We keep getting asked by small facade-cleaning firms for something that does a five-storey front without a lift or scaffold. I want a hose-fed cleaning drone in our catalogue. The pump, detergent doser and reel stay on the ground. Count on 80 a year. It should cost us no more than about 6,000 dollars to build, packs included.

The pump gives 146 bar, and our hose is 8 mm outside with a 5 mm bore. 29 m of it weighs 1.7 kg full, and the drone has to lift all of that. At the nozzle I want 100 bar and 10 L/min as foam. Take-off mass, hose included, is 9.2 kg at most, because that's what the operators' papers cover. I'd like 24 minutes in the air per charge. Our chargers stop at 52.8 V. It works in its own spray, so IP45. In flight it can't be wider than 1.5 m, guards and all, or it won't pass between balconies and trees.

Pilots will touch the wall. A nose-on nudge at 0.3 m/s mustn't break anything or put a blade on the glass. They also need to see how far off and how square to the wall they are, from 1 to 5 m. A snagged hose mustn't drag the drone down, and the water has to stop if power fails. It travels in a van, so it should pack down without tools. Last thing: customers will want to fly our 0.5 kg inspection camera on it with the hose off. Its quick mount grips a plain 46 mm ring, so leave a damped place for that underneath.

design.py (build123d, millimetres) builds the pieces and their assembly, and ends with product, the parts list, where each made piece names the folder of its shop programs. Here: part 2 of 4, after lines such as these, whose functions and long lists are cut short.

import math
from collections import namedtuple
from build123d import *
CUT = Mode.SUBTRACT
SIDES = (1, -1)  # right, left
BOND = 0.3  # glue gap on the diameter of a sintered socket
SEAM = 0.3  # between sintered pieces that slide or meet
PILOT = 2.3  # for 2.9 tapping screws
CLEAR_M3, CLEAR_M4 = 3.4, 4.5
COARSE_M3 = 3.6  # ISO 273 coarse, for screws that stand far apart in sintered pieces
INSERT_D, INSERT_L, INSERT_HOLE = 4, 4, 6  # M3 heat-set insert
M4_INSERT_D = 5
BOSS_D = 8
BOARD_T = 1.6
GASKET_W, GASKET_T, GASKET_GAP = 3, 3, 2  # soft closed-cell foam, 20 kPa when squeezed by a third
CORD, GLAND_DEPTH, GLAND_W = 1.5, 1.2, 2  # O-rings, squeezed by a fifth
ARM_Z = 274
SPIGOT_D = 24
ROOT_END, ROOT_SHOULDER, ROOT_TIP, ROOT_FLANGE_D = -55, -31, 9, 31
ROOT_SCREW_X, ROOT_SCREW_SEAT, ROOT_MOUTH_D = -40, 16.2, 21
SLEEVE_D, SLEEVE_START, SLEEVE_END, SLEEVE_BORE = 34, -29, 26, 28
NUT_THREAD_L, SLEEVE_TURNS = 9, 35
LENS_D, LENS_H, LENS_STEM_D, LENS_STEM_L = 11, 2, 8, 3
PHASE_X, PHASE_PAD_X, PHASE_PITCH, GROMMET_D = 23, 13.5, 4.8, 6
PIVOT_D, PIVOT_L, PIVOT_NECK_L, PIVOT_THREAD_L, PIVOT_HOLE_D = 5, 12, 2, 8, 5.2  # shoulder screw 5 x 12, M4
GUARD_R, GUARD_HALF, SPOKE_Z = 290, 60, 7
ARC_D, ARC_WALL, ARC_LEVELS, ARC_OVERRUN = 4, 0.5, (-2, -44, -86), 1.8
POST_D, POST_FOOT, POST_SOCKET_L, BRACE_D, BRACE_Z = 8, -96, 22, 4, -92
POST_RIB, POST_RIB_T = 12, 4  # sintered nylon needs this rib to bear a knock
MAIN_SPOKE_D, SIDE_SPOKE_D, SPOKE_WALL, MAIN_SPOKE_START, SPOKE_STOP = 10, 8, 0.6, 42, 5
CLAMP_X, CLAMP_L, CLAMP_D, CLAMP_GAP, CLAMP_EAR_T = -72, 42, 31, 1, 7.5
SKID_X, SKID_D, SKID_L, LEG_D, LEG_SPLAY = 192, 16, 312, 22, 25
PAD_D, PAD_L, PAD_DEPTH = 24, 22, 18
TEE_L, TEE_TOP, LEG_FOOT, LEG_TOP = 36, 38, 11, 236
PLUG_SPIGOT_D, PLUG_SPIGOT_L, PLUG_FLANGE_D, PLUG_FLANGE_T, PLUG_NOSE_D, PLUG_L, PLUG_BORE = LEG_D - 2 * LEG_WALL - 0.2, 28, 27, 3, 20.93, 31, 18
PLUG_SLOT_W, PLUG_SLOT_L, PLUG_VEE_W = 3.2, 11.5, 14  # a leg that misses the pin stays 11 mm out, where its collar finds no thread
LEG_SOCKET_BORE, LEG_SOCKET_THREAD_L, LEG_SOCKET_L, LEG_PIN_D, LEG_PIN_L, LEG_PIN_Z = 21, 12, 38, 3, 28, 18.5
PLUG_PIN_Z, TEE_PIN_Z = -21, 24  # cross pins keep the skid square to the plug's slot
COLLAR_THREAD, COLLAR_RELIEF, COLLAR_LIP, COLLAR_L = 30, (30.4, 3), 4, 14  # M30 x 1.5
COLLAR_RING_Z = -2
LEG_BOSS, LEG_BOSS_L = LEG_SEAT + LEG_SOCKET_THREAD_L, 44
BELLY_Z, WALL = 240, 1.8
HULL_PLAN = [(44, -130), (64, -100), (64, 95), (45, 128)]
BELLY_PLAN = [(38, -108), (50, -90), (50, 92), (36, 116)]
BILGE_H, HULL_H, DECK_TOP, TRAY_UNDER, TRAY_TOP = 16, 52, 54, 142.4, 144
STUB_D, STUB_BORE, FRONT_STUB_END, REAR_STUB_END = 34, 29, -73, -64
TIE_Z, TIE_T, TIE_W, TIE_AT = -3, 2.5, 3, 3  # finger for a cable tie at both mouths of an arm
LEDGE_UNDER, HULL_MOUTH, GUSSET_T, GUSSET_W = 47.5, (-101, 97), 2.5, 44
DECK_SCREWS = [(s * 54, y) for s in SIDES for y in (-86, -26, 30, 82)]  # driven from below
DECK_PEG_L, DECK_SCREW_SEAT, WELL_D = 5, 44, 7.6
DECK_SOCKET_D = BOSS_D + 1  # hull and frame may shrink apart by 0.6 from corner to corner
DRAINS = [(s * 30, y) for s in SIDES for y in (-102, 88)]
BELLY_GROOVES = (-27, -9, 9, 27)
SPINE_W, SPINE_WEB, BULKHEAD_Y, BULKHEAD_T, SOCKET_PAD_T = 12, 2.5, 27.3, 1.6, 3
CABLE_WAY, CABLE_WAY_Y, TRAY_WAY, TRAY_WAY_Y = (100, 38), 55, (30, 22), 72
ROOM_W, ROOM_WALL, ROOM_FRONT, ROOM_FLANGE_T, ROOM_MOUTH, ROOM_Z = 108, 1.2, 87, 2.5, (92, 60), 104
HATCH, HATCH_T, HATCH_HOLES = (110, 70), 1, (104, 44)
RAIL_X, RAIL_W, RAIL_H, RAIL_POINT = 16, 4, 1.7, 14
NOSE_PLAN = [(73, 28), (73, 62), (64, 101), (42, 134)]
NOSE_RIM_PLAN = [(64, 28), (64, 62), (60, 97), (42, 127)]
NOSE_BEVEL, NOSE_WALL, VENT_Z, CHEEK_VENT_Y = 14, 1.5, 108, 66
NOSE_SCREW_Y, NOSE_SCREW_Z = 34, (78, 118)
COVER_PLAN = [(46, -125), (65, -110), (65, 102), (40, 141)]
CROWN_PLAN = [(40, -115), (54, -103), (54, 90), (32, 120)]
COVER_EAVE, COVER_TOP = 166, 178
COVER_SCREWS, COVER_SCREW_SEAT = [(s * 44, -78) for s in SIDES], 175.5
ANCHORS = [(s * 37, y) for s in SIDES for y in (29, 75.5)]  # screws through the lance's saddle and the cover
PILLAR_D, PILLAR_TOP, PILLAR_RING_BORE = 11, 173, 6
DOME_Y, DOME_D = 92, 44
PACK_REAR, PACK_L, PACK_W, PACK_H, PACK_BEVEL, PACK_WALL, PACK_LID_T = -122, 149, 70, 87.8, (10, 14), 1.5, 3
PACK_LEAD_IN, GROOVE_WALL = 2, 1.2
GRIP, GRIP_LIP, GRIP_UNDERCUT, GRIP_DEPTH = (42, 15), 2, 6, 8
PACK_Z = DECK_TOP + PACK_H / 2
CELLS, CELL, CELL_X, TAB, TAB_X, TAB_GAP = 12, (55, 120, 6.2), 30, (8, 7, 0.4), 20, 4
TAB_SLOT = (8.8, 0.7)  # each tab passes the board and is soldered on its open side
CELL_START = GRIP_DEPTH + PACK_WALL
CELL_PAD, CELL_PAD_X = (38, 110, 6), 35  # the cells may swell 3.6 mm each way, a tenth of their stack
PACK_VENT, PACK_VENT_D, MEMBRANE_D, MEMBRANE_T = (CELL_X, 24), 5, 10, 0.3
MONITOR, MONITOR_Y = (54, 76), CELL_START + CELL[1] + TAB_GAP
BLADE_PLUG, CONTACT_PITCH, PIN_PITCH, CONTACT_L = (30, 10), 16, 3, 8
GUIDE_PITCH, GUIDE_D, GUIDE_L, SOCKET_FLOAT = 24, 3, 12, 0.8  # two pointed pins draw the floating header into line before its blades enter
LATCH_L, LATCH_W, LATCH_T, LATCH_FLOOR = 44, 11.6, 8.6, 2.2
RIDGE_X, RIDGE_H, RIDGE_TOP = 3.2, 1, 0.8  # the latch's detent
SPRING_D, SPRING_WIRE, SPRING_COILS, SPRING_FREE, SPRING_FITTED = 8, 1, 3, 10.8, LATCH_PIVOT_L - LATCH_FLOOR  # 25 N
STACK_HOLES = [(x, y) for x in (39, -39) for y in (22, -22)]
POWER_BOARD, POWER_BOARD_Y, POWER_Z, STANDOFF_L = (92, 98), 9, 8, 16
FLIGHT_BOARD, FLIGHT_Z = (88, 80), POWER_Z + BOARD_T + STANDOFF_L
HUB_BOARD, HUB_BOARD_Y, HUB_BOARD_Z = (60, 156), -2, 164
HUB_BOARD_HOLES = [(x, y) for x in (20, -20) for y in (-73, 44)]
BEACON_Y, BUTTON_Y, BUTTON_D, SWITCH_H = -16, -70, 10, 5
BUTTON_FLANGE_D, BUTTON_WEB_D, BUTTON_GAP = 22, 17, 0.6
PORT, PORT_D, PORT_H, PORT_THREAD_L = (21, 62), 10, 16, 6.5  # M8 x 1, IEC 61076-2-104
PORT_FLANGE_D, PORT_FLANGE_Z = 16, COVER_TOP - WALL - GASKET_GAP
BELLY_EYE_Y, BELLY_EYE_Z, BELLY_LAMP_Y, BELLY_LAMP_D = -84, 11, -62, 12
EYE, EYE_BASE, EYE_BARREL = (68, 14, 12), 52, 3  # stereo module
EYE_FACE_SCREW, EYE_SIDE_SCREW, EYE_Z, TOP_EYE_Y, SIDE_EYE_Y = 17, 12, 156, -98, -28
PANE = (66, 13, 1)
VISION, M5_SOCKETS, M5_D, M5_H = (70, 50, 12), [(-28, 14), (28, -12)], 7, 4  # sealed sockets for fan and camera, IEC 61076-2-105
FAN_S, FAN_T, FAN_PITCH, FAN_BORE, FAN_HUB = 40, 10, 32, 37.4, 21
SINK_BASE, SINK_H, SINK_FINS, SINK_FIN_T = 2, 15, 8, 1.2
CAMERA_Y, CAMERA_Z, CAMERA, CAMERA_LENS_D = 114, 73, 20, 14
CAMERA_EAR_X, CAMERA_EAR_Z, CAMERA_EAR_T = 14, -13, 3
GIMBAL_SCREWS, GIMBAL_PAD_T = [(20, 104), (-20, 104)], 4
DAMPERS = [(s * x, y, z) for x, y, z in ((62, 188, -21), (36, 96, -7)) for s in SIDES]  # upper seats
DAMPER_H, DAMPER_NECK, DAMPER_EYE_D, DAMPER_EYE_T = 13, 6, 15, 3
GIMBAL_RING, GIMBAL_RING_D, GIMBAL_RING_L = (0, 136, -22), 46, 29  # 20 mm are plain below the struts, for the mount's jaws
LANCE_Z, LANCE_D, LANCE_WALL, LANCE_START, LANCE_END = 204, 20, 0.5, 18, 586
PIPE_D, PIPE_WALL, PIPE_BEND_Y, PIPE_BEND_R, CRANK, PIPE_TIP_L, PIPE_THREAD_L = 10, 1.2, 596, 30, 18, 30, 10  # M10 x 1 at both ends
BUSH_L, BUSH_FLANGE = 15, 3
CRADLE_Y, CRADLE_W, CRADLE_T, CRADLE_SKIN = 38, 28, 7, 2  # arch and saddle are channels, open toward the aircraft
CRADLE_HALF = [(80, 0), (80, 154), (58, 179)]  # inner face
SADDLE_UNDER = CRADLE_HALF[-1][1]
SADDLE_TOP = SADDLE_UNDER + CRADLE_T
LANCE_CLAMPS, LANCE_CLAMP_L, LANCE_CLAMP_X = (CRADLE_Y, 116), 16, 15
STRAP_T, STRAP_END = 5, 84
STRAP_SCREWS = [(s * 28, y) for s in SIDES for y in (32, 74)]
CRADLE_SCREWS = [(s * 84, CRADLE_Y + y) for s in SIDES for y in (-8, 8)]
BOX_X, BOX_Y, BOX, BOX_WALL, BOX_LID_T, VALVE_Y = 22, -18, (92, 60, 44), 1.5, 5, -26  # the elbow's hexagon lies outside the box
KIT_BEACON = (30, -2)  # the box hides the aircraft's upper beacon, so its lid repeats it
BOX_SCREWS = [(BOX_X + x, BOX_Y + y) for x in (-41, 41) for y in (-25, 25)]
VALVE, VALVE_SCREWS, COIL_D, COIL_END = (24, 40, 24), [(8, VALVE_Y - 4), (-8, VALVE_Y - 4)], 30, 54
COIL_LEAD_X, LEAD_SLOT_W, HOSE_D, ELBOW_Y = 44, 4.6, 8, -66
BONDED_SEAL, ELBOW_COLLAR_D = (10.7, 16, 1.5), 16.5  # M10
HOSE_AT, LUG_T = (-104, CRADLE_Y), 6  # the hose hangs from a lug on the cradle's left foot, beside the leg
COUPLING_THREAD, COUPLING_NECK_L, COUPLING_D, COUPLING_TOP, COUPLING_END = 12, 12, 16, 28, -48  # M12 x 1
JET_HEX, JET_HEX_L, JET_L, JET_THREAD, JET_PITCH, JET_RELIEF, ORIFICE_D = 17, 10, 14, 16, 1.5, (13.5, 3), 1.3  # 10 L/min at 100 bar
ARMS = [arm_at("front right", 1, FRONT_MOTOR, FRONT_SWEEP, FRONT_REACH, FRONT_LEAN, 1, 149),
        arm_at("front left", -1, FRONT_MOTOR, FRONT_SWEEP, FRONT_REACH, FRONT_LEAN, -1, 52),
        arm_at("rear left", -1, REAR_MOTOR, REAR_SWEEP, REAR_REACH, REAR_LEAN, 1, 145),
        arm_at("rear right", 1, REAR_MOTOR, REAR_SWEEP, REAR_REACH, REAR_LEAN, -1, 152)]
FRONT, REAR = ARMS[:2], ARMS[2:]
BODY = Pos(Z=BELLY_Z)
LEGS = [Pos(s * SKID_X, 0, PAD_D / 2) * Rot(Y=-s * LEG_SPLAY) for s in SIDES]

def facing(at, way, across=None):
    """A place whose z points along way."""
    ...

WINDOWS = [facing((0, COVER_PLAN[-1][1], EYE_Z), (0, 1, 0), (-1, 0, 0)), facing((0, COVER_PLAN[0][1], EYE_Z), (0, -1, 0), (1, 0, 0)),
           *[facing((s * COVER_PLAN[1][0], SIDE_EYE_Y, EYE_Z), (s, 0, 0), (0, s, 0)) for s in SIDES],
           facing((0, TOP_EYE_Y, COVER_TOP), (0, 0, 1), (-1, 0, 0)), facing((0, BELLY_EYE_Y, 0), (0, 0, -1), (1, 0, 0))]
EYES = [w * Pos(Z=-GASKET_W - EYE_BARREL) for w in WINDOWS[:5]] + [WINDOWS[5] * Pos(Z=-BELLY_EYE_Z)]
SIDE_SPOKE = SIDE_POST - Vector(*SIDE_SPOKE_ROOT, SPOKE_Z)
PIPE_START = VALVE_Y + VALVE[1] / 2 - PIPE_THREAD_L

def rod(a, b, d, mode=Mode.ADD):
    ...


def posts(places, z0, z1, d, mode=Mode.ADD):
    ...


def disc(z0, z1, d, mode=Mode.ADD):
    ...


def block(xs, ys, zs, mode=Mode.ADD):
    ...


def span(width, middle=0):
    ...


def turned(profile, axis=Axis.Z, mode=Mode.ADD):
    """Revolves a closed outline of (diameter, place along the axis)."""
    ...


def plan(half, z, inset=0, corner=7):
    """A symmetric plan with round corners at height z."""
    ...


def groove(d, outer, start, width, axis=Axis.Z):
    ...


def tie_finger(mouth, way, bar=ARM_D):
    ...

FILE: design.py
def upright(bearing, inward, spoke_d):
    """A guard's upright that stands at this bearing from the rotor, with eyes for the arcs and a socket toward its spoke."""
    top, tangent = Vector(0, 0, SPOKE_Z), Vector(0, 8, 0).rotate(Axis.Z, bearing)
    disc(POST_FOOT, SPOKE_Z, POST_D)
    with BuildSketch(Plane.XZ.rotated((0, 0, bearing))) as rib:  # backs the post against a knock on the arcs
        Polygon((0, POST_FOOT + 4), (POST_D / 2 - 1, POST_FOOT + 4), (POST_RIB, ARC_LEVELS[0] - 6), (POST_RIB, SPOKE_Z - 2), (POST_D / 2, SPOKE_Z + 4),
                (-POST_RIB, SPOKE_Z), (-POST_RIB, SPOKE_Z - 6), (0, -40), align=None)
    extrude(rib.sketch, POST_RIB_T / 2, both=True)
    rod(top - inward * 5, top + inward * POST_SOCKET_L, spoke_d + 5)
    for z in ARC_LEVELS:
        rod(Vector(0, 0, z) - tangent, Vector(0, 0, z) + tangent, ARC_D + 3.5)
        rod(Vector(0, 0, z) - tangent * 2, Vector(0, 0, z) + tangent * 2, ARC_D + BOND, CUT)
    rod(top + inward * SPOKE_STOP, top + inward * POST_SOCKET_L, spoke_d + BOND, CUT)


def make_middle_upright():
    with BuildPart() as post:
        upright(0, Vector(-1, 0, 0), MAIN_SPOKE_D)
        fillet(post.faces().sort_by(Axis.Z)[0].edges(), 2)
    return post.part


def make_left_upright():
    with BuildPart() as post:
        upright(GUARD_HALF, -SIDE_SPOKE.normalized(), SIDE_SPOKE_D)
        rod((0, POST_D / 2 + 1, BRACE_Z), (0, -16, BRACE_Z), BRACE_D + 3)
        rod((0, POST_D, BRACE_Z), (0, -16, BRACE_Z), BRACE_D + BOND, CUT)
    return post.part


def make_right_upright():
    left = make_left_upright()
    with BuildPart() as post:
        mirror(left, Plane.XZ)
    return post.part


def make_guard_arc():
    with BuildPart() as arc:
        with BuildSketch(Plane.XZ):
            with Locations((GUARD_R, 0)):
                Circle(ARC_D / 2)
                Circle(ARC_D / 2 - ARC_WALL, mode=CUT)
        revolve(axis=Axis.Z, revolution_arc=2 * (GUARD_HALF + ARC_OVERRUN))
    return arc.part


# Landing gear

PLUG_OUTLINE = [(PLUG_SPIGOT_D - 2, -PLUG_SPIGOT_L), (PLUG_SPIGOT_D, 1 - PLUG_SPIGOT_L), (PLUG_SPIGOT_D, 0), (PLUG_FLANGE_D - 1, 0), (PLUG_FLANGE_D, 0.5),
                (PLUG_FLANGE_D, PLUG_FLANGE_T), (PLUG_NOSE_D, PLUG_FLANGE_T), (PLUG_NOSE_D, PLUG_L - 0.8), (PLUG_NOSE_D - 1.6, PLUG_L)]
LEG_SOCKET_OUTLINE = [(COLLAR_THREAD - 2, 0), (COLLAR_THREAD, 1), (COLLAR_THREAD, LEG_SOCKET_THREAD_L - 1), (COLLAR_THREAD - 2, LEG_SOCKET_THREAD_L),
                      (SPIGOT_D, LEG_SOCKET_THREAD_L), (SPIGOT_D, LEG_SOCKET_L - 1), (SPIGOT_D - 2, LEG_SOCKET_L)]
COLLAR_OUTLINE = [(SLEEVE_D - 6, -COLLAR_LIP), (SLEEVE_D, 0), (SLEEVE_D, COLLAR_L - 0.5), (SLEEVE_D - 1, COLLAR_L)]
COLLAR_NUT, COLLAR_EYE = COLLAR_L - NUT_THREAD_L, LEG_D + 0.5


def make_leg_plug():
    with BuildPart() as plug:
        turned([(PLUG_BORE, -PLUG_SPIGOT_L), *PLUG_OUTLINE, (PLUG_BORE, PLUG_L)])
        block(span(PLUG_SLOT_W), span(PLUG_FLANGE_D), (PLUG_L - PLUG_SLOT_L, PLUG_L), CUT)  # straddles the socket's pin
        with BuildSketch(Plane.XZ):  # a vee turns the leg on to it
            Polygon((0, PLUG_L - PLUG_VEE_W / 2), (PLUG_VEE_W / 2, PLUG_L), (-PLUG_VEE_W / 2, PLUG_L), align=None)
        extrude(amount=PLUG_NOSE_D, both=True, mode=CUT)
        rod((0, -LEG_D, PLUG_PIN_Z), (0, LEG_D, PLUG_PIN_Z), LEG_PIN_D, CUT)
    return plug.part


def make_leg_socket():
    with BuildPart() as socket:
        turned([(LEG_SOCKET_BORE, 0.8), (LEG_SOCKET_BORE + 1.6, 0), *LEG_SOCKET_OUTLINE, (LEG_SOCKET_BORE, LEG_SOCKET_L)])
        rod((0, -SPIGOT_D, LEG_PIN_Z), (0, SPIGOT_D, LEG_PIN_Z), LEG_PIN_D, CUT)
    return socket.part


def make_leg_collar():
    with BuildPart() as collar:
        turned([*COLLAR_OUTLINE, (COLLAR_THREAD + 1, COLLAR_L), (COLLAR_THREAD, COLLAR_L - 0.5), (COLLAR_THREAD, COLLAR_NUT), (SLEEVE_BORE, COLLAR_NUT),
                (SLEEVE_BORE, 0), (COLLAR_EYE, 0), (COLLAR_EYE, -COLLAR_LIP)])
        groove(SLEEVE_BORE, COLLAR_RELIEF[0], COLLAR_NUT, -COLLAR_RELIEF[1])
        groove(LEG_D, LEG_D + 2 * GLAND_DEPTH, COLLAR_RING_Z - GLAND_W / 2, GLAND_W)  # its O-ring drags on the leg, so that the collar can't shake loose
    return collar.part


def make_skid_tee():
    with BuildPart() as tee:
        rod((0, -TEE_L / 2, 0), (0, TEE_L / 2, 0), SKID_D + 6)
        chamfer(tee.edges().filter_by(GeomType.CIRCLE), 1.2)
        turned([(0, 0), (SKID_D + 3, 0), (LEG_D + 6, LEG_FOOT), (LEG_D + 6, TEE_TOP - 2), (LEG_D + 3.5, TEE_TOP), (0, TEE_TOP)])
        disc(LEG_FOOT, TEE_TOP, LEG_D + BOND, CUT)
        rod((0, -TEE_L, 0), (0, TEE_L, 0), SKID_D + BOND, CUT)
        rod((0, -TEE_L, TEE_PIN_Z), (0, TEE_L, TEE_PIN_Z), LEG_PIN_D + BOND, CUT)  # the pin is pressed through the tube while the glue is wet
    return tee.part


def make_skid_pad():
    with BuildPart() as pad:
        disc(-PAD_DEPTH, PAD_L - PAD_DEPTH, PAD_D)
        fillet(pad.edges().sort_by(Axis.Z)[-1], 5)
        disc(-PAD_DEPTH, 0, SKID_D, CUT)
    return pad.part


# Body

def stub_end(arm):
    return FRONT_STUB_END if arm in FRONT else REAR_STUB_END


def hull_gussets():
    """A wall under the mouth of each arm's stub, and the tubes of the screw wells, trimmed to the bilge."""
    with BuildPart() as gussets:
        for arm in ARMS:
            with Locations(BODY.inverse() * arm.level):
                block((stub_end(arm) + 0.5, stub_end(arm) + 0.5 + GUSSET_T), span(GUSSET_W), (BELLY_Z - ARM_Z, LEDGE_UNDER + 1 + BELLY_Z - ARM_Z))
        posts(DECK_SCREWS, 0, DECK_SCREW_SEAT, WELL_D + 2.2)
        loft([plan(BELLY_PLAN, 1, 0.5), plan(HULL_PLAN, BILGE_H + 0.5, 1.2), plan(HULL_PLAN, HULL_H, 1.2)], ruled=True, mode=Mode.INTERSECT)
    return gussets.part


def make_hull():
    gussets = hull_gussets()
    with BuildPart() as hull:
        loft([plan(BELLY_PLAN, 0), plan(HULL_PLAN, BILGE_H), plan(HULL_PLAN, HULL_H)], ruled=True)
        for s in SIDES:  # shoulders over the legs
            with BuildSketch(Plane.XZ):
                Polygon(*[(s * x, z) for x, z in ((52, 3), (76, 3), (76, 40), (68, HULL_H - 2), (52, HULL_H - 2))][::s], align=None)
            extrude(amount=STUB_D / 2 + 2, both=True)
            block((s * 56, s * (76 - WALL)), span(STUB_D - 4), (BILGE_H - 2, 40), CUT)
        loft([plan(BELLY_PLAN, WALL, 1), plan(HULL_PLAN, BILGE_H + 1, WALL), plan(HULL_PLAN, HULL_H, WALL)], ruled=True, mode=CUT)
        extrude(plan(HULL_PLAN, LEDGE_UNDER, 1), HULL_H - LEDGE_UNDER)  # ledge for the gasket; at both ends it ties the arms' stubs together
        with BuildSketch(Plane((0, sum(HULL_MOUTH) / 2, LEDGE_UNDER))):
            RectangleRounded(2 * (HULL_PLAN[1][0] - WALL - GASKET_W - 0.5), HULL_MOUTH[1] - HULL_MOUTH[0], 28)
        extrude(amount=HULL_H - LEDGE_UNDER, mode=CUT)
        add(gussets)
        for x, y in DECK_SCREWS:  # each well is webbed to the side wall
            block((x, math.copysign(HULL_PLAN[1][0] - 1, x)), span(WALL, y), (BILGE_H, HULL_H))
        posts(DECK_SCREWS, DECK_SCREW_SEAT - 2, HULL_H, BOSS_D + 4)
        for leg in LEGS:
            with Locations(BODY.inverse() * leg * Pos(Z=LEG_BOSS)):
                turned([(0, 0), (STUB_D, 0), (STUB_D, LEG_BOSS_L - 6), (STUB_D - 10, LEG_BOSS_L), (0, LEG_BOSS_L)])
                turned([(0, -20), (STUB_D + 1, -20), (STUB_D + 1, 0), (SPIGOT_D + 1.5, 0), (SPIGOT_D + BOND, 0.6),
                        (SPIGOT_D + BOND, LEG_BOSS_L - 5), (0, LEG_BOSS_L - 2)], mode=CUT)
                block(span(LEG_PIN_D + SEAM), span(LEG_PIN_L + 2 * SEAM), (0, LEG_PIN_Z - LEG_SOCKET_THREAD_L + 2), CUT)  # the pin's ends clock the socket
        for arm in ARMS:
            end = stub_end(arm)
            with Locations(BODY.inverse() * arm.hinge):
                turned([(0, end), (STUB_D, end), (STUB_D, ROOT_SHOULDER - 1), (STUB_D - 2, ROOT_SHOULDER), (0, ROOT_SHOULDER)], Axis.X)
                turned([(0, end), (STUB_BORE + 2, end), (STUB_BORE, end + 1), (STUB_BORE, ROOT_END - 3), (SPIGOT_D + BOND, ROOT_END),
                        (SPIGOT_D + BOND, ROOT_SHOULDER - 0.6), (SPIGOT_D + 1.5, ROOT_SHOULDER), (0, ROOT_SHOULDER)], Axis.X, CUT)
                posts([(ROOT_SCREW_X, 0)], *span(STUB_D), CLEAR_M3, CUT)
                for s in SIDES:
                    posts([(ROOT_SCREW_X, 0)], s * ROOT_SCREW_SEAT, s * STUB_D, 6.5, CUT)
            with Locations(BODY.inverse() * arm.level):
                tie_finger(end, -1, STUB_BORE + 2)
        extrude(plan(HULL_PLAN, HULL_H, WALL), -GASKET_GAP, mode=CUT)
        for zs, d in (((0, DECK_SCREW_SEAT), WELL_D), ((0, HULL_H), COARSE_M3), ((HULL_H - DECK_PEG_L, HULL_H), DECK_SOCKET_D)):
            posts(DECK_SCREWS, *zs, d, CUT)
        for x, y in DRAINS:
            block(span(6, x), span(0.9, y), (0, WALL), CUT)
        posts(STACK_HOLES, 1, POWER_Z, BOSS_D - 0.5)
        posts(STACK_HOLES, POWER_Z - INSERT_HOLE, POWER_Z, INSERT_D, CUT)
        posts(STRAP_SCREWS + GIMBAL_SCREWS, 1, INSERT_HOLE + 1, BOSS_D + 1)
        posts(STRAP_SCREWS + GIMBAL_SCREWS, 0, INSERT_HOLE, INSERT_D, CUT)
        posts([(0, BELLY_LAMP_Y)], 0, WALL, BELLY_LAMP_D + BOND, CUT)
        window(WINDOWS[5])
        eye_seats = [(s * EYE_FACE_SCREW, BELLY_EYE_Y) for s in SIDES]
        posts(eye_seats, WALL, BELLY_EYE_Z, BOSS_D - 1)
        posts(eye_seats, WALL - 0.3, BELLY_EYE_Z, PILOT, CUT)
        with BuildSketch():
            with Locations([(x, -16) for x in BELLY_GROOVES]):
                SlotOverall(60, 4, rotation=90)
        extrude(amount=0.8, mode=CUT)
    return hull.part


def rim_gasket(half, inset):
    with BuildPart() as gasket:
        extrude(plan(half, 0, inset), GASKET_T)
        extrude(plan(half, 0, inset + GASKET_W), GASKET_T, mode=CUT)
    return gasket.part


def make_deck_gasket():
    return rim_gasket(HULL_PLAN, WALL)


def make_cover_gasket():
    return rim_gasket(COVER_PLAN, 0)


SOCKET_HOLE = [side + 2 * SOCKET_FLOAT for side in BLADE_PLUG]


def make_socket_gasket():
    with BuildPart() as gasket:
        with BuildSketch():
            RectangleRounded(*[side + 2 * GASKET_W for side in SOCKET_HOLE], GASKET_W)
            RectangleRounded(*SOCKET_HOLE, 0.5, mode=CUT)
        extrude(amount=GASKET_T)
    return gasket.part


def make_hatch_gasket():
    with BuildPart() as gasket:
        with BuildSketch():
            RectangleRounded(*[side + 2 * GASKET_W for side in ROOM_MOUTH], 5 + GASKET_W)
            RectangleRounded(*ROOM_MOUTH, 5, mode=CUT)
        extrude(amount=GASKET_T)
    return gasket.part


def make_nose_hatch():
    """The vision processor is bonded on its dry side and the heat sink lies on its wet one."""
    with BuildPart() as hatch:
        with BuildSketch():
            RectangleRounded(*HATCH, 10)
        extrude(amount=HATCH_T)
        posts(corners(*HATCH_HOLES) + corners(FAN_PITCH, FAN_PITCH), 0, HATCH_T, CLEAR_M3, CUT)
        posts(M5_SOCKETS, 0, HATCH_T, M5_D + 0.5, CUT)
    return hatch.part


def make_port_gasket():
    return make_ring(PORT_D, PORT_FLANGE_D, GASKET_T)


def window(place):
    """A recess for a pane, with openings for two cameras and the infrared rangefinder."""
    with BuildSketch(Plane(place)) as recess:
        SlotOverall(PANE[0] + 2 * SEAM, PANE[1] + 2 * SEAM)
    extrude(recess.sketch, -PANE[2], mode=CUT)
    with BuildSketch(Plane(place)) as openings:
        SlotOverall(18, 8)
        with GridLocations(EYE_BASE, 0, 2, 1):
            Circle(5)
    extrude(openings.sketch, -WALL, mode=CUT)


def make_sensor_window():
    with BuildPart() as pane:
        with BuildSketch():
            SlotOverall(*PANE[:2])
        extrude(amount=PANE[2])
    return pane.part


PACK_SOCKETS = [facing((s * (SPINE_W / 2 + SEAM + CELL_X), BULKHEAD_Y + SOCKET_PAD_T, PACK_Z), (0, 1, 0), (s, 0, 0)) for s in SIDES]
SOCKET_EARS, SOCKET_EAR_Z = [(0, s * 13) for s in SIDES], 6
RACK = facing((0, ROOM_FRONT + GASKET_GAP, ROOM_Z), (0, 1, 0), (-1, 0, 0))  # inner face of the hatch
LATCH = facing((0, PACK_REAR - SEAM, PACK_Z), (0, -1, 0), (1, 0, 0))
NOSE_SCREWS = [facing((s * NOSE_PLAN[0][0], NOSE_SCREW_Y, z), (s, 0, 0)) for s in SIDES for z in NOSE_SCREW_Z]
EYE_SCREWS = ([eye * facing((s * EYE_SIDE_SCREW, EYE[1] / 2, -EYE[2] / 2), (0, 1, 0)) for eye in EYES[:4] for s in SIDES]
              + [EYES[4] * Pos(X=s * EYE_FACE_SCREW) for s in SIDES]
              + [EYES[5] * Pos(s * EYE_FACE_SCREW, 0, -EYE[2]) * Rot(X=180) for s in SIDES])
BUTTON_WAY, BUTTON_TIE = (-45, 54), (-6, BULKHEAD_Y + BULKHEAD_T + 6, 112)
CAMERA_SCREWS = [facing((s * CAMERA_EAR_X, CAMERA_Y - CAMERA / 2, CAMERA_Z + CAMERA_EAR_Z), (0, 1, 0)) for s in SIDES]


def corners(width, height):
    return [(x, y) for x in span(width) for y in span(height)]


def ridge_section(play=0):
    """Both ridges of the latch's detent, with 45 degree flanks."""
    with Locations([(s * RIDGE_X, 0) for s in SIDES]):
        Trapezoid(RIDGE_TOP + 2 * (RIDGE_H + play), RIDGE_H + play, 45, align=(Align.CENTER, Align.MIN))


def rail(x, root, crest):
    """Pointed at the mouth of the bay, where it finds the pack's groove."""
    tip = PACK_REAR + 2
    with BuildSketch(Plane((x, 0, root))) as outline:
        half = [(0.4, tip), (RAIL_W / 2, tip + RAIL_POINT), (RAIL_W / 2, BULKHEAD_Y)]
        Polygon(*half, *[(-side, y) for side, y in half[::-1]], align=None)
    extrude(outline.sketch, crest - root)

def make_upper_frame():
    """Deck, spine, bulkhead, dry room and sensor tray in one: it closes the hull and forms the two battery bays."""
    bay, face = (DECK_TOP, TRAY_UNDER), PACK_REAR - SEAM
    with BuildPart() as frame:
        extrude(plan(HULL_PLAN, HULL_H), DECK_TOP - HULL_H)
        extrude(plan(COVER_PLAN, TRAY_UNDER), TRAY_TOP - TRAY_UNDER)
        with BuildSketch(Plane.YZ):  # lead-in at the mouth of the bays
            with Locations((HULL_PLAN[0][1], DECK_TOP), (COVER_PLAN[0][1], TRAY_UNDER)):
                Polygon((-PACK_LEAD_IN, 0), (0, -0.8), (PACK_LEAD_IN, 0), (0, 0.8), align=None)
        extrude(amount=PACK_W, both=True, mode=CUT)
        extrude(plan(COVER_PLAN, TRAY_TOP, GASKET_W), 5)  # lip that locates the gasket
        extrude(plan(COVER_PLAN, TRAY_TOP, GASKET_W + ROOM_WALL), 5, mode=CUT)
        block(span(SPINE_WEB), (face, BULKHEAD_Y), bay)
        with BuildSketch(Plane.YZ):
            with Locations([(y, PACK_Z) for y in (-88, -44, 0)]):
                RectangleRounded(39, PACK_H - 16, 8)
        extrude(amount=SPINE_W, both=True, mode=CUT)
        block(span(SPINE_W), (face, face + SPINE_WEB), bay)
        with BuildSketch(Plane.XZ.offset(-BULKHEAD_Y)):  # the bulkhead fills the mouth of the nose shell
            rim, cheek = (half[0][0] - NOSE_WALL - 2 * SEAM for half in (NOSE_RIM_PLAN, NOSE_PLAN))
            half = [(rim, DECK_TOP), (cheek, DECK_TOP + NOSE_BEVEL), (cheek, TRAY_UNDER - NOSE_BEVEL), (rim, TRAY_UNDER)]
            Polygon(*half, *[(-x, z) for x, z in half[::-1]], align=None)
        extrude(amount=-BULKHEAD_T)
        block(span(ROOM_W + 2 * ROOM_WALL), (BULKHEAD_Y, ROOM_FRONT), bay)
        with Locations(NOSE_SCREWS):
            disc(-NOSE_WALL, -20, BOSS_D)
            disc(0, -12, PILOT, CUT)
        block(span(ROOM_W), (BULKHEAD_Y + BULKHEAD_T, ROOM_FRONT - ROOM_FLANGE_T), bay, CUT)
        with BuildSketch(Plane(RACK)):
            RectangleRounded(*ROOM_MOUTH, 5)
        extrude(amount=-GASKET_GAP - ROOM_FLANGE_T, mode=CUT)
        with Locations(RACK):  # blind bosses, outside the gasket, on which the hatch stops
            posts(corners(*HATCH_HOLES), 0, -9, 6)
            posts(corners(*HATCH_HOLES), 0, -8, PILOT, CUT)
        for s in SIDES:
            for root, crest in zip(bay, span(PACK_H - 2 * RAIL_H, PACK_Z)):
                rail(s * RAIL_X, root, crest)
        with Locations(PACK_SOCKETS):
            block(*[span(side + 2 * (GASKET_W + SEAM + ROOM_WALL)) for side in SOCKET_HOLE], (0, -SOCKET_PAD_T))
            posts(SOCKET_EARS, -SOCKET_PAD_T, SOCKET_EAR_Z, BOSS_D - 1)
            posts(SOCKET_EARS, -1.2, SOCKET_EAR_Z, PILOT, CUT)
            block(*map(span, SOCKET_HOLE), (0, -SOCKET_PAD_T), CUT)
            block(*[span(side + 2 * (GASKET_W + SEAM)) for side in SOCKET_HOLE], (GASKET_GAP - SEAM - SOCKET_PAD_T, -SOCKET_PAD_T), CUT)
        for s in SIDES:
            block(span(BOSS_D, s * CAMERA_EAR_X), (CAMERA_Y - CAMERA / 2 - 8, CAMERA_Y - CAMERA / 2), (DECK_TOP, CAMERA_Z + CAMERA_EAR_Z + BOSS_D / 2))
            with BuildSketch(Plane.YZ.offset(s * ANCHORS[0][0])):  # brackets that hold the fronts of deck and tray against their gaskets
                Polygon((ROOM_FRONT, DECK_TOP), (120, DECK_TOP), (120, DECK_TOP + 2), (ROOM_FRONT, DECK_TOP + 13), align=None)
                Polygon((ANCHORS[1][1], TRAY_TOP), (136, TRAY_TOP), (136, TRAY_TOP + 4), (ANCHORS[1][1], TRAY_TOP + 18), align=None)
                Polygon((ANCHORS[0][1], TRAY_TOP), (ANCHORS[1][1], TRAY_TOP), (ANCHORS[1][1], TRAY_TOP + 18), (ANCHORS[0][1], TRAY_TOP + 6), align=None)
            extrude(amount=0.8, both=True)
        with Locations(CAMERA_SCREWS):
            disc(0, -8, PILOT, CUT)
        with BuildSketch(Plane((0, CABLE_WAY_Y, HULL_H))):
            RectangleRounded(*CABLE_WAY, 6)
        extrude(amount=DECK_TOP - HULL_H, mode=CUT)
        with Locations(BUTTON_TIE):  # bridge for a cable tie
            block(span(TIE_W), (-6, -1), span(10))
            block(span(TIE_W), (-6, -1 - TIE_T), span(5), CUT)
        with BuildSketch(Plane.XY.offset(TRAY_UNDER)):  # for the leads of button and hub board
            with Locations(BUTTON_WAY):
                RectangleRounded(12, 12, 3)
            with Locations((0, TRAY_WAY_Y)):
                RectangleRounded(*TRAY_WAY, 5)
        extrude(amount=TRAY_TOP - TRAY_UNDER, mode=CUT)
        posts(DECK_SCREWS, HULL_H - DECK_PEG_L, HULL_H, BOSS_D)
        posts(DECK_SCREWS, HULL_H - DECK_PEG_L, HULL_H - DECK_PEG_L + INSERT_HOLE, INSERT_D, CUT)
        seats = [(p.position.X, p.position.Y) for p in EYE_SCREWS]
        for places, top in ((seats[:8], EYE_Z - EYE[1] / 2), (seats[8:10], EYES[4].position.Z - EYE[2]), (HUB_BOARD_HOLES, HUB_BOARD_Z)):
            posts(places, TRAY_TOP, top, BOSS_D - 1.5)
            posts(places, max(top - 10, TRAY_UNDER + 0.8), top, PILOT, CUT)
        posts(COVER_SCREWS + ANCHORS, TRAY_TOP, PILLAR_TOP, PILLAR_D)
        posts(COVER_SCREWS + ANCHORS, PILLAR_TOP - GLAND_DEPTH, PILLAR_TOP, PILLAR_RING_BORE + 2 * CORD, CUT)
        posts(COVER_SCREWS + ANCHORS, TRAY_TOP + 2, PILLAR_TOP, M4_INSERT_D, CUT)
        for s in SIDES:  # shut, the latch drops between the ridges' sloping ends; open, its grooves drop on to them
            with BuildSketch(Plane((0, face, PACK_Z + s * (LATCH_W / 2 + SEAM)), x_dir=(-s, 0, 0), z_dir=(0, 0, s))):
                ridge_section()
            extrude(amount=(LATCH_L - LATCH_W) / 2 - 3)
        with BuildSketch(Plane.YZ):
            with Locations((face, PACK_Z)):
                Trapezoid(LATCH_W + 2 * (SEAM + RIDGE_H), RIDGE_H, 45, rotation=-90, align=(Align.CENTER, Align.MAX))
        extrude(amount=SPINE_W, both=True, mode=CUT)
        with Locations(LATCH):
            disc(0, -PIVOT_THREAD_L - 4, SPINE_W - 1)
            disc(0, -PIVOT_THREAD_L - 2, M4_INSERT_D, CUT)
    return frame.part


def nose_plan(half, z, inset=0):
    """Open toward the batteries, so only the front corners are round."""
    half = [(half[0][0] - inset, half[0][1] - inset), *[(x - inset, y - inset * k / 3) for k, (x, y) in enumerate(half[1:], 1)]]
    with BuildSketch(Plane.XY.offset(z)) as outline:
        Polygon(*half, *[(-x, y) for x, y in half[::-1]], align=None)
        fillet(outline.vertices().sort_by(Axis.Y)[2:], 14 - inset)
    return outline.sketch


def make_nose_shell():
    low, high, tip = DECK_TOP + SEAM, TRAY_UNDER - SEAM, NOSE_PLAN[-1][1]
    levels = [(NOSE_RIM_PLAN, low), (NOSE_PLAN, low + NOSE_BEVEL), (NOSE_PLAN, high - NOSE_BEVEL), (NOSE_RIM_PLAN, high)]
    with BuildPart() as nose:
        loft([nose_plan(*level) for level in levels], ruled=True)
        rod((0, tip - 6, CAMERA_Z), (0, tip + 2, CAMERA_Z), CAMERA_LENS_D + 8)  # bezel of the pilot camera
        loft([nose_plan(*level, NOSE_WALL) for level in levels], ruled=True, mode=CUT)
        rod((0, CAMERA_Y, CAMERA_Z), (0, tip + 2, CAMERA_Z), CAMERA_LENS_D + 2 * SEAM, CUT)
        with BuildSketch(Plane.XZ.offset(-tip)):  # air inlet in front of the fan
            with Locations((0, VENT_Z)), GridLocations(0, 5.5, 1, 6):
                SlotOverall(46, 2.5)
        extrude(amount=2 * NOSE_WALL, mode=CUT)
        with BuildSketch(Plane.YZ):  # outlets in both cheeks
            with Locations((CHEEK_VENT_Y, PACK_Z)), GridLocations(6, 0, 3, 1):
                SlotOverall(42, 2.5, rotation=90)
        extrude(amount=NOSE_PLAN[0][0], both=True, mode=CUT)
        with Locations(NOSE_SCREWS):
            disc(0, -NOSE_WALL, CLEAR_M3, CUT)
        for xs, ys in ((span(12), span(20, tip)), (span(2 * NOSE_PLAN[0][0]), span(12, CHEEK_VENT_Y))):  # drains
            block(xs, ys, (low, low + 0.6), CUT)
    return nose.part


def make_top_cover():
    rim = TRAY_TOP + GASKET_GAP
    with BuildPart() as cover:
        loft([plan(COVER_PLAN, rim), plan(COVER_PLAN, COVER_EAVE), plan(CROWN_PLAN, COVER_TOP)], ruled=True)
        loft([plan(COVER_PLAN, rim, WALL), plan(COVER_PLAN, COVER_EAVE - 1, WALL), plan(CROWN_PLAN, COVER_TOP - WALL, 1)], ruled=True, mode=CUT)
        extrude(plan(COVER_PLAN, rim, 1) - plan(COVER_PLAN, rim, GASKET_W - SEAM), 1.2)  # foot on the gasket
        for place in WINDOWS[:5]:
            window(place)
        posts(COVER_SCREWS, PILLAR_TOP, COVER_TOP - 1, PILLAR_D + 1)
        posts(ANCHORS, PILLAR_TOP, SADDLE_UNDER, PILLAR_D + 1)
        posts(COVER_SCREWS, COVER_SCREW_SEAT, COVER_TOP, 8.4, CUT)
        posts([(0, BUTTON_Y)], COVER_TOP - WALL, COVER_TOP - WALL + 0.8, BUTTON_WEB_D, CUT)  # keeps the glue off the button's web
        for places, d in ((COVER_SCREWS + ANCHORS, CLEAR_M4), ([(0, BEACON_Y)], LENS_STEM_D + 0.2), ([(0, BUTTON_Y)], BUTTON_D + 1), ([PORT], PORT_D + 2 * SEAM)):
            posts(places, COVER_EAVE, SADDLE_UNDER, d, CUT)
        with Locations((0, DOME_Y, COVER_TOP)):
            turned([(DOME_D, 0), (DOME_D, -0.8), (DOME_D - 4, -0.8), (DOME_D - 4, 0)], mode=CUT)
    return cover.part


BUTTON_STEM = COVER_TOP - WALL - (HUB_BOARD_Z + BOARD_T + SWITCH_H) - BUTTON_GAP


def make_power_button():
    with BuildPart() as button:
        turned([(0, -BUTTON_STEM), (4, -BUTTON_STEM), (4.5, -1), (BUTTON_FLANGE_D, -1), (BUTTON_FLANGE_D, 0), (BUTTON_D, 0), (BUTTON_D - 0.5, WALL), (0, WALL)])
    return button.part


def make_battery_latch():
    with BuildPart() as latch:
        with BuildSketch():
            SlotOverall(LATCH_L, LATCH_W)
        extrude(amount=LATCH_T)
        for s in SIDES:  # finger wings
            with BuildSketch(Plane((s * 13.5, 0, LATCH_T))):
                SlotOverall(13, 4)
            extrude(amount=5)
        with BuildSketch(Plane.YZ):
            ridge_section(0.15)
        extrude(amount=LATCH_L / 2, both=True, mode=CUT)
        disc(0, LATCH_T, PIVOT_D + SEAM, CUT)
        disc(LATCH_FLOOR, LATCH_T, SPRING_D + SEAM, CUT)
    return latch.part


def make_latch_spring():
    return make_ring(SPRING_D - 2 * SPRING_WIRE, SPRING_D, SPRING_FITTED)


def bare_board(size, holes, y=0, d=3.2):
    with BuildPart() as board:
        with BuildSketch(Plane((0, y, 0))):
            RectangleRounded(*size, 3)
        extrude(amount=BOARD_T)
        posts(holes, 0, BOARD_T, d, CUT)
    return board.part


def make_power_board():
    return bare_board(POWER_BOARD, STACK_HOLES, POWER_BOARD_Y)


def make_flight_controller():
    return bare_board(FLIGHT_BOARD, STACK_HOLES)


def make_hub_board():
    return bare_board(HUB_BOARD, HUB_BOARD_HOLES, HUB_BOARD_Y)


def make_battery_monitor():
    blank = bare_board(MONITOR, [(x, 0) for x in span(CONTACT_PITCH)], d=1.9)
    with BuildPart() as board:
        add(blank)
        with BuildSketch():
            with GridLocations(2 * TAB_X, CELL[2], 2, CELLS):
                SlotOverall(*TAB_SLOT)
        extrude(amount=BOARD_T, mode=CUT)
    return board.part


def sink_outline():
    """Fins at a sixth of the fan's hole pitch, so that its screws pass between them."""
    pitch = FAN_PITCH / 6
    fins = [span(SINK_FIN_T, (k - (SINK_FINS - 1) / 2) * pitch) for k in range(SINK_FINS)]
    comb = [point for a, b in fins for point in ((a, SINK_BASE), (a, SINK_H), (b, SINK_H), (b, SINK_BASE))]
    return [(fins[0][0], 0), *comb[1:-1], (fins[-1][1], 0)][::-1]


def make_heat_sink():
    with BuildPart() as sink:
        with BuildSketch(Plane.XZ):
            Polygon(*sink_outline(), align=None)
        extrude(amount=FAN_S / 2, both=True)
        posts(corners(FAN_PITCH, FAN_PITCH), 0, SINK_BASE, CLEAR_M3, CUT)
    return sink.part


# Battery

def pack_section(y, inset=0):
    """The same above and below, so that one pack fits either bay."""
    half = [(0, PACK_H / 2), (PACK_W - PACK_BEVEL[0], PACK_H / 2), (PACK_W, PACK_H / 2 - PACK_BEVEL[1])]
    with BuildSketch(Plane.XZ.offset(-y)) as outline:
        Polygon(*[(x, -z) for x, z in half], *half[::-1], align=None)
        if inset:
            offset(amount=-inset, kind=Kind.INTERSECTION)
        fillet(outline.vertices(), max(4 - inset, 1))
    return outline.sketch


def rail_ways(ys, wall=0, mode=CUT):
    for s in SIDES:
        block(span(RAIL_W + 2 * (SEAM + wall), RAIL_X - SPINE_W / 2 - SEAM), ys, (s * PACK_H / 2, s * (PACK_H / 2 - RAIL_H - SEAM - wall)), mode)


def make_battery_case():
    mouth = PACK_L - PACK_LID_T
    with BuildPart() as case:
        extrude(pack_section(0), mouth, dir=(0, 1, 0))
        chamfer(case.faces().sort_by(Axis.Y)[0].edges(), 1.5)
        extrude(pack_section(GRIP_LIP, PACK_WALL), mouth, dir=(0, 1, 0), mode=CUT)
        rail_ways((GRIP_LIP, mouth), GROOVE_WALL, Mode.ADD)
        rail_ways((0, mouth))
        width, height = GRIP[0], GRIP[1] + 2 * GRIP_UNDERCUT
        for size, ys, mode in (((width + 2 * PACK_WALL, height + 2 * PACK_WALL), (GRIP_LIP, CELL_START), Mode.ADD),
                               ((width, height), (GRIP_LIP, GRIP_DEPTH), CUT), (GRIP, (0, GRIP_LIP), CUT)):
            with BuildSketch(Plane.XZ.offset(-ys[0])):  # grip across the rear face, with a lip to hook the fingers behind
                with Locations((PACK_W / 2 + 2, 0)):
                    RectangleRounded(*size, 2)
            extrude(amount=ys[0] - ys[1], mode=mode)
        with BuildSketch(Plane.YZ.offset(PACK_W)):  # sunk side panel
            with Locations((mouth / 2, 0)):
                RectangleRounded(mouth - 26, 36, 5)
        extrude(amount=-0.5, mode=CUT)
    return case.part


def make_battery_lid():
    mouth, groove_w = PACK_L - PACK_LID_T, RAIL_W + 2 * SEAM
    with BuildPart() as lid:
        extrude(pack_section(mouth - 3, PACK_WALL + BOND / 2), 3, dir=(0, 1, 0))
        rail_ways((mouth - 3, mouth), GROOVE_WALL + 1)
        extrude(pack_section(mouth), PACK_LID_T, dir=(0, 1, 0))
        chamfer(lid.faces().sort_by(Axis.Y)[-1].edges(), PACK_LEAD_IN)
        extrude(pack_section(mouth - 3, 2 * PACK_WALL), 3 + PACK_LID_T - PACK_WALL, dir=(0, 1, 0), mode=CUT)
        for s in SIDES:  # flared mouths of the grooves
            with BuildSketch(Plane((RAIL_X - SPINE_W / 2 - SEAM, mouth, s * PACK_H / 2))):
                half = [(groove_w / 2, 0), (groove_w / 2 + PACK_LEAD_IN, PACK_LID_T)]
                Polygon(*half, *[(-x, y) for x, y in half[::-1]], align=None)
            extrude(amount=-s * (RAIL_H + SEAM), mode=CUT)
        block(span(BLADE_PLUG[0] + BOND, CELL_X), (mouth, PACK_L), span(BLADE_PLUG[1] + BOND), CUT)
        rod((PACK_VENT[0], mouth, PACK_VENT[1]), (PACK_VENT[0], PACK_L, PACK_VENT[1]), PACK_VENT_D, CUT)
    return lid.part


def make_cell_pad():
    """One above and one below the cells: they carry them and leave them room to swell."""
    with BuildPart() as pad:
        with BuildSketch():
            RectangleRounded(*CELL_PAD[:2], 3)
        extrude(amount=CELL_PAD[2])
    return pad.part


CELL_LEVELS = [(k - (CELLS - 1) / 2) * CELL[2] for k in range(CELLS)]


def make_cell_block():
    with BuildPart() as cells:
        with BuildSketch(Plane.XZ):
            with Locations([(0, z) for z in CELL_LEVELS]):
                RectangleRounded(CELL[0], CELL[2] - 0.2, 2)
            Rectangle(CELL[0] - 6, CELLS * CELL[2] - 1)
        extrude(amount=-CELL[1])
        with Locations([(s * TAB_X, CELL[1] + TAB[1] / 2, z) for s in SIDES for z in CELL_LEVELS]):
            Box(*TAB)
    return cells.part


CONTACTS = [(-CONTACT_PITCH / 2, 1.2), *[(k * PIN_PITCH, 0.6) for k in (-1, 0, 1)], (CONTACT_PITCH / 2, 1.2)]  # place and thickness: plus, clock, data, key, minus
PLUG_H = PACK_L - MONITOR_Y - BOARD_T


def make_battery_plug():
    with BuildPart() as plug:
        block(span(BLADE_PLUG[0]), span(BLADE_PLUG[1]), (0, PLUG_H))
        for x, t in CONTACTS:
            block(span(t + 0.1, x), span(6.6), (PLUG_H - CONTACT_L - 1, PLUG_H), CUT)
        with Locations([(x, 0, PLUG_H) for x in span(GUIDE_PITCH)]):
            turned([(0, 0), (GUIDE_D + 1.6, 0), (GUIDE_D + 0.05, -1), (GUIDE_D + 0.05, -GUIDE_L), (0, -GUIDE_L)], mode=CUT)
    return plug.part


def make_battery_socket():
    with BuildPart() as socket:
        block(span(BLADE_PLUG[0]), span(BLADE_PLUG[1]), (-SOCKET_PAD_T, SOCKET_EAR_Z + 3))
        with BuildSketch(Plane.XY.offset(SOCKET_EAR_Z)):
            SlotCenterToCenter(2 * SOCKET_EARS[0][1], BOSS_D, rotation=90)
        extrude(amount=3)
        posts(SOCKET_EARS, SOCKET_EAR_Z, SOCKET_EAR_Z + 3, 3.2, CUT)
        for x, t in CONTACTS:
            block(span(t, x), span(6), (-SOCKET_PAD_T - CONTACT_L, 0))
        with Locations([(x, 0, -SOCKET_PAD_T) for x in span(GUIDE_PITCH)]):
            turned([(0, 0), (GUIDE_D, 0), (GUIDE_D, 2.5 - GUIDE_L), (1, -GUIDE_L), (0, -GUIDE_L)])
    return socket.part


# Gimbal mount

def damper_eyes(drop):
    with Locations([(x, y, z - drop) for x, y, z in DAMPERS]):
        disc(0, DAMPER_EYE_T, DAMPER_EYE_D + 2)
        for zs, d in (((-4, 0), DAMPER_EYE_D - 2), ((0, DAMPER_EYE_T), DAMPER_NECK), ((DAMPER_EYE_T, DAMPER_EYE_T + 4), DAMPER_EYE_D - 2)):
            disc(*zs, d, CUT)


def make_gimbal_bracket():
    (x, y, z), rear = DAMPERS[0], DAMPERS[2]
    with BuildPart() as bracket:
        with BuildSketch(Plane((0, GIMBAL_SCREWS[0][1] + 1, 0))):
            RectangleRounded(62, 22, 5)
        extrude(amount=-GIMBAL_PAD_T)
        for s in SIDES:
            stations = [(s * 25, 111, -3.5), (s * 32, 126, -3.5), (s * 48, 156, 3), (s * (x - 1), y - 6, z + 3.5)]
            with BuildSketch(*[Plane(at, x_dir=(1, 0, 0), z_dir=(0, 1, 0)) for at in stations]):
                RectangleRounded(9, 6.6, 2)
            loft(ruled=True)
            block((s * 24, s * 30), span(10, rear[1] + 4), (rear[2], -1))
        damper_eyes(0)
        posts(GIMBAL_SCREWS, 0, -GIMBAL_PAD_T, CLEAR_M3, CUT)
    return bracket.part


def make_gimbal_plate():
    drop = DAMPER_H + DAMPER_EYE_T
    with BuildPart() as plate:
        with Locations(GIMBAL_RING):
            turned([(0, 7), (GIMBAL_RING_D - 8, 7), (GIMBAL_RING_D, 4), (GIMBAL_RING_D, 1 - GIMBAL_RING_L), (GIMBAL_RING_D - 2, -GIMBAL_RING_L), (0, -GIMBAL_RING_L)])
        for x, y, z in DAMPERS:
            eye = Vector(x, y, z - drop + 1)
            way = (eye - Vector(GIMBAL_RING)).normalized()
            rod(Vector(GIMBAL_RING) + way * 16, eye - way * 7, 6)
        with Locations(GIMBAL_RING):
            disc(-GIMBAL_RING_L, 4, GIMBAL_RING_D - 8, CUT)
        damper_eyes(drop)
    return plate.part


def make_damper():
    with BuildPart() as damper:
        half = [(13.5, 2), (12, 4), (9, DAMPER_H / 2), (DAMPER_NECK, DAMPER_H / 2), (DAMPER_NECK, DAMPER_H / 2 + DAMPER_EYE_T),
                (DAMPER_NECK + 1.4, DAMPER_H / 2 + DAMPER_EYE_T), (DAMPER_NECK - 1, DAMPER_H / 2 + DAMPER_EYE_T + 2), (3, DAMPER_H / 2 + DAMPER_EYE_T + 2)]
        turned([*half, *[(d, -z) for d, z in half[::-1]]])
    return damper.part


# Washing kit

def make_belly_strap():
    near, far = span(CRADLE_W, CRADLE_Y)
    reach = CRADLE_HALF[0][0] + CRADLE_T + 2
    rim = plan([(reach, near), (reach, far), (44, STRAP_END)], 0, corner=4)
    with BuildPart() as strap:
        with BuildSketch() as outline:
            add(rim)
            with Locations((0, (near + STRAP_END) / 2)):
                RectangleRounded(38, 36, 8, mode=CUT)
        extrude(amount=-STRAP_T)
        chamfer(strap.faces().sort_by(Axis.Z)[0].outer_wire().edges(), 1)
        with BuildSketch():  # hollow toward the belly, but for its rims, bosses and ribs
            add(outline.sketch)
            offset(amount=-2.5)
            with Locations(STRAP_SCREWS + CRADLE_SCREWS):
                Circle(BOSS_D / 2 + 1, mode=CUT)
            with Locations([(0, y) for _, y in CRADLE_SCREWS[:2]]):
                Rectangle(2 * reach, CRADLE_SKIN, mode=CUT)
        extrude(amount=1.5 - STRAP_T, mode=CUT)
        posts(STRAP_SCREWS + CRADLE_SCREWS, 0, -STRAP_T, CLEAR_M3, CUT)
    return strap.part


LANCE_SCREWS = [(s * LANCE_CLAMP_X, y) for y in LANCE_CLAMPS for s in SIDES]
CLAMP_TOP = LANCE_Z - CLAMP_GAP / 2


def make_lance_cradle():
    (side, _), (_, shoulder), (crown, _) = CRADLE_HALF
    outer = [(side + CRADLE_T + 2, 0), (side + CRADLE_T + 2, 10), (side + CRADLE_T, 16), (side + CRADLE_T, shoulder + 3), (crown + 3, SADDLE_TOP)]
    arch = [*outer, *[(-x, z) for x, z in outer[::-1]], *[(-x, z) for x, z in CRADLE_HALF], *CRADLE_HALF[::-1]]
    hollow = [(side + CRADLE_T - CRADLE_SKIN, 10), (side + CRADLE_T - CRADLE_SKIN, shoulder + 1.5), (crown + 2, SADDLE_TOP - CRADLE_SKIN)]
    near, far = span(CRADLE_W, CRADLE_Y)
    nose, tail = LANCE_CLAMPS[1] + LANCE_CLAMP_L / 2, VALVE_SCREWS[0][1] - 11
    with BuildPart() as cradle:
        with BuildSketch(Plane.XY.offset(SADDLE_UNDER)) as truss:  # from the arch to the front clamp and the valve box
            half = [(20, tail), (crown, near), (crown, far), (20, nose)]
            Polygon(*half, *[(-x, y) for x, y in half[::-1]], align=None)
            for s in SIDES:
                Polygon(*[(s * 9, far), (s * 47, far), (s * 18, nose - 19), (s * 9, nose - 19)][::s], align=None, mode=CUT)
                Polygon(*[(s * 17, near), (s * 17, tail + 12), (s * 46, near)][::s], align=None, mode=CUT)
        extrude(amount=CRADLE_T)
        with BuildSketch(Plane.XY.offset(SADDLE_UNDER)):
            add(truss.sketch_local)
            offset(amount=-CRADLE_SKIN, kind=Kind.INTERSECTION)
        extrude(amount=CRADLE_T - CRADLE_SKIN, mode=CUT)
        with BuildSketch(Plane.XZ.offset(-CRADLE_Y)) as section:
            Polygon(*arch, align=None)
            fillet([v for v in section.vertices() if shoulder - 1 < v.Y < shoulder + 4], 10)
        extrude(amount=CRADLE_W / 2, both=True)
        with BuildSketch(Plane.XZ.offset(-CRADLE_Y)):
            Polygon(*hollow, *[(-x, z) for x, z in hollow[::-1]], align=None)
        extrude(amount=CRADLE_W / 2 - CRADLE_SKIN, both=True, mode=CUT)
        block(span(2 * ANCHORS[1][0]), span(5, ANCHORS[1][1]), (SADDLE_UNDER, SADDLE_TOP))  # beam between the front anchors
        posts(ANCHORS + VALVE_SCREWS, SADDLE_UNDER, SADDLE_TOP, PILLAR_D + 2)
        block(span(4), LANCE_CLAMPS, (SADDLE_UNDER, LANCE_Z - LANCE_D / 2 - 1))  # keel
        posts(ANCHORS, SADDLE_UNDER, SADDLE_TOP, CLEAR_M4, CUT)
        with BuildSketch(Plane.YZ):
            with Locations([(CRADLE_Y, z) for z in (38, *NOSE_SCREW_Z)]):
                SlotOverall(30, 13, rotation=90)
        extrude(amount=side + CRADLE_T, both=True, mode=CUT)
        for y in LANCE_CLAMPS:
            block(span(40), span(LANCE_CLAMP_L, y), (SADDLE_TOP, CLAMP_TOP))
            for s in SIDES:
                block((s * 2, s * 18), span(LANCE_CLAMP_L - 2 * CRADLE_SKIN, y), (SADDLE_TOP - CRADLE_SKIN, LANCE_Z - LANCE_D / 2 - CRADLE_SKIN), CUT)
        rod((0, near, LANCE_Z), (0, nose, LANCE_Z), LANCE_D, CUT)
        posts([HOSE_AT], 0, LUG_T, CRADLE_W)  # lug for the hose's coupling, between two gussets
        block((HOSE_AT[0], -side), (near, far), (0, LUG_T))
        with BuildSketch(*[Plane.XZ.offset(-y) for y in (near + CRADLE_SKIN, far)]):
            Polygon((HOSE_AT[0], LUG_T), (-side - CRADLE_T, LUG_T), (-side - CRADLE_T, 20), align=None)
        extrude(amount=CRADLE_SKIN)
        posts([HOSE_AT], 0, LUG_T, COUPLING_THREAD + 0.5, CUT)
        posts(LANCE_SCREWS, CLAMP_TOP - INSERT_HOLE, CLAMP_TOP, INSERT_D, CUT)
        posts(CRADLE_SCREWS, 0, INSERT_HOLE, INSERT_D, CUT)
        with Locations([(x, y, SADDLE_UNDER) for x, y in VALVE_SCREWS]):
            turned([(0, 0), (9.1, 0), (4.5, 2.3), (4.5, CRADLE_T), (0, CRADLE_T)], mode=CUT)
    return cradle.part


LANCE_CAP_T = 5


def make_lance_cap():
    with BuildPart() as cap:
        rod((0, -LANCE_CLAMP_L / 2, 0), (0, LANCE_CLAMP_L / 2, 0), LANCE_D + 6)
        block(span(40), span(LANCE_CLAMP_L), (-LANCE_D, CLAMP_GAP / 2), CUT)
        with BuildSketch(Plane.XY.offset(CLAMP_GAP / 2)):
            RectangleRounded(40, LANCE_CLAMP_L, 3)
        extrude(amount=LANCE_CAP_T - CLAMP_GAP / 2)
        rod((0, -LANCE_CLAMP_L, 0), (0, LANCE_CLAMP_L, 0), LANCE_D, CUT)
        posts([(s * LANCE_CLAMP_X, 0) for s in SIDES], 0, LANCE_CAP_T, CLEAR_M3, CUT)
    return cap.part


BOX_RIM = SADDLE_TOP + BOX[2]


def make_valve_box():
    with BuildPart() as box:
        with BuildSketch(Plane((BOX_X, BOX_Y, SADDLE_TOP))):
            RectangleRounded(*BOX[:2], 7)
        extrude(amount=BOX[2])
        chamfer(box.faces().sort_by(Axis.Z)[0].edges(), 1.5)
        with BuildSketch(Plane((BOX_X, BOX_Y, SADDLE_TOP + BOX_WALL))):
            RectangleRounded(BOX[0] - 2 * BOX_WALL, BOX[1] - 2 * BOX_WALL, 7 - BOX_WALL)
        extrude(amount=BOX[2], mode=CUT)
        posts(BOX_SCREWS, BOX_RIM - 12, BOX_RIM, BOSS_D)
        posts(BOX_SCREWS, BOX_RIM - 10, BOX_RIM, PILOT, CUT)
        posts(VALVE_SCREWS, SADDLE_TOP, LANCE_Z - VALVE[2] / 2, 10)
        posts(VALVE_SCREWS, SADDLE_TOP, LANCE_Z, 4.5, CUT)
        rod((0, BOX_Y, LANCE_Z), (0, BOX_Y + BOX[1], LANCE_Z), PIPE_D + 1, CUT)
        rod((0, BOX_Y, LANCE_Z), (0, BOX_Y - BOX[1], LANCE_Z), ELBOW_COLLAR_D + 1, CUT)
        posts([(BOX_X + BOX[0] / 2 - 5, BOX_Y)], SADDLE_TOP, LANCE_Z, 4, CUT)  # drain, beside the aircraft's cover
        rod((COIL_LEAD_X, BOX_Y, LANCE_Z), (COIL_LEAD_X, BOX_Y + BOX[1], LANCE_Z), GROMMET_D, CUT)
        block(span(LEAD_SLOT_W, COIL_LEAD_X), (BOX_Y, BOX_Y + BOX[1]), (LANCE_Z, BOX_RIM), CUT)  # the coil's lead lifts out with its grommet
    return box.part


def make_valve_box_lid():
    with BuildPart() as lid:
        with BuildSketch(Plane((BOX_X, BOX_Y, BOX_RIM))):
            RectangleRounded(*BOX[:2], 7)
        extrude(amount=BOX_LID_T)
        chamfer(lid.faces().sort_by(Axis.Z)[-1].edges(), 1.5)
        with BuildSketch(Plane((BOX_X, BOX_Y, BOX_RIM))):
            RectangleRounded(BOX[0] - 5, BOX[1] - 5, 4)
            with Locations([(x - BOX_X, y - BOX_Y) for x, y in BOX_SCREWS]):
                Circle(BOSS_D / 2 + 1, mode=CUT)
        extrude(amount=BOX_LID_T - WALL, mode=CUT)
        posts([KIT_BEACON], BOX_RIM, BOX_RIM + BOX_LID_T, BELLY_LAMP_D + BOND, CUT)
        front = BOX_Y + BOX[1] / 2
        block(span(LEAD_SLOT_W - 2 * SEAM, COIL_LEAD_X), (front - BOX_WALL, front), (LANCE_Z + GROMMET_D / 2 + SEAM, BOX_RIM))  # closes the lead's slot
        posts(BOX_SCREWS, BOX_RIM, BOX_RIM + BOX_LID_T, CLEAR_M3, CUT)
        posts(BOX_SCREWS, BOX_RIM + BOX_WALL, BOX_RIM + BOX_LID_T, 6.2, CUT)
    return lid.part


def make_lance_pipe():
    with BuildPart() as pipe:
        with BuildLine(Plane.YZ):
            run = Line((0, 0), (PIPE_BEND_Y - PIPE_START, 0))
            bend = CenterArc((run.length, PIPE_BEND_R), PIPE_BEND_R, -90, CRANK)
            PolarLine(bend @ 1, PIPE_TIP_L, CRANK)
        with BuildSketch(Plane.XZ):
            Circle(PIPE_D / 2)
            Circle(PIPE_D / 2 - PIPE_WALL, mode=CUT)
        sweep()
    return pipe.part


def make_lance_bush():
    seat = LANCE_D - 2 * LANCE_WALL - 0.2
    with BuildPart() as bush:
        turned([(PIPE_D + BOND, -BUSH_L), (seat - 1.5, -BUSH_L), (seat, 1 - BUSH_L), (seat, 0), (LANCE_D, 0), (LANCE_D, 1),
                (LANCE_D - 4, BUSH_FLANGE), (PIPE_D + BOND, BUSH_FLANGE)])
    return bush.part


JET_OUTLINE = [(JET_RELIEF[0], 0), (JET_RELIEF[0], JET_RELIEF[1]), (JET_THREAD, JET_RELIEF[1]), (JET_THREAD, JET_L - 1.2), (JET_THREAD - 2.4, JET_L)]
JET_TAP_END, JET_DRILL_END = 2, 9

def make_nozzle_jet():
    with BuildPart() as jet:
        with BuildSketch():
            RegularPolygon(JET_HEX / 2, 6, major_radius=False)
        extrude(amount=-JET_HEX_L)
        turned([(0, 0), *JET_OUTLINE, (0, JET_L)])
        turned([(0, -JET_HEX_L), (PIPE_D, -JET_HEX_L), (PIPE_D, JET_TAP_END), (PIPE_D - 1, JET_TAP_END), (PIPE_D - 1, JET_DRILL_END),
                (ORIFICE_D, JET_DRILL_END + 1.4), (ORIFICE_D, JET_L), (0, JET_L)], mode=CUT)
    return jet.part
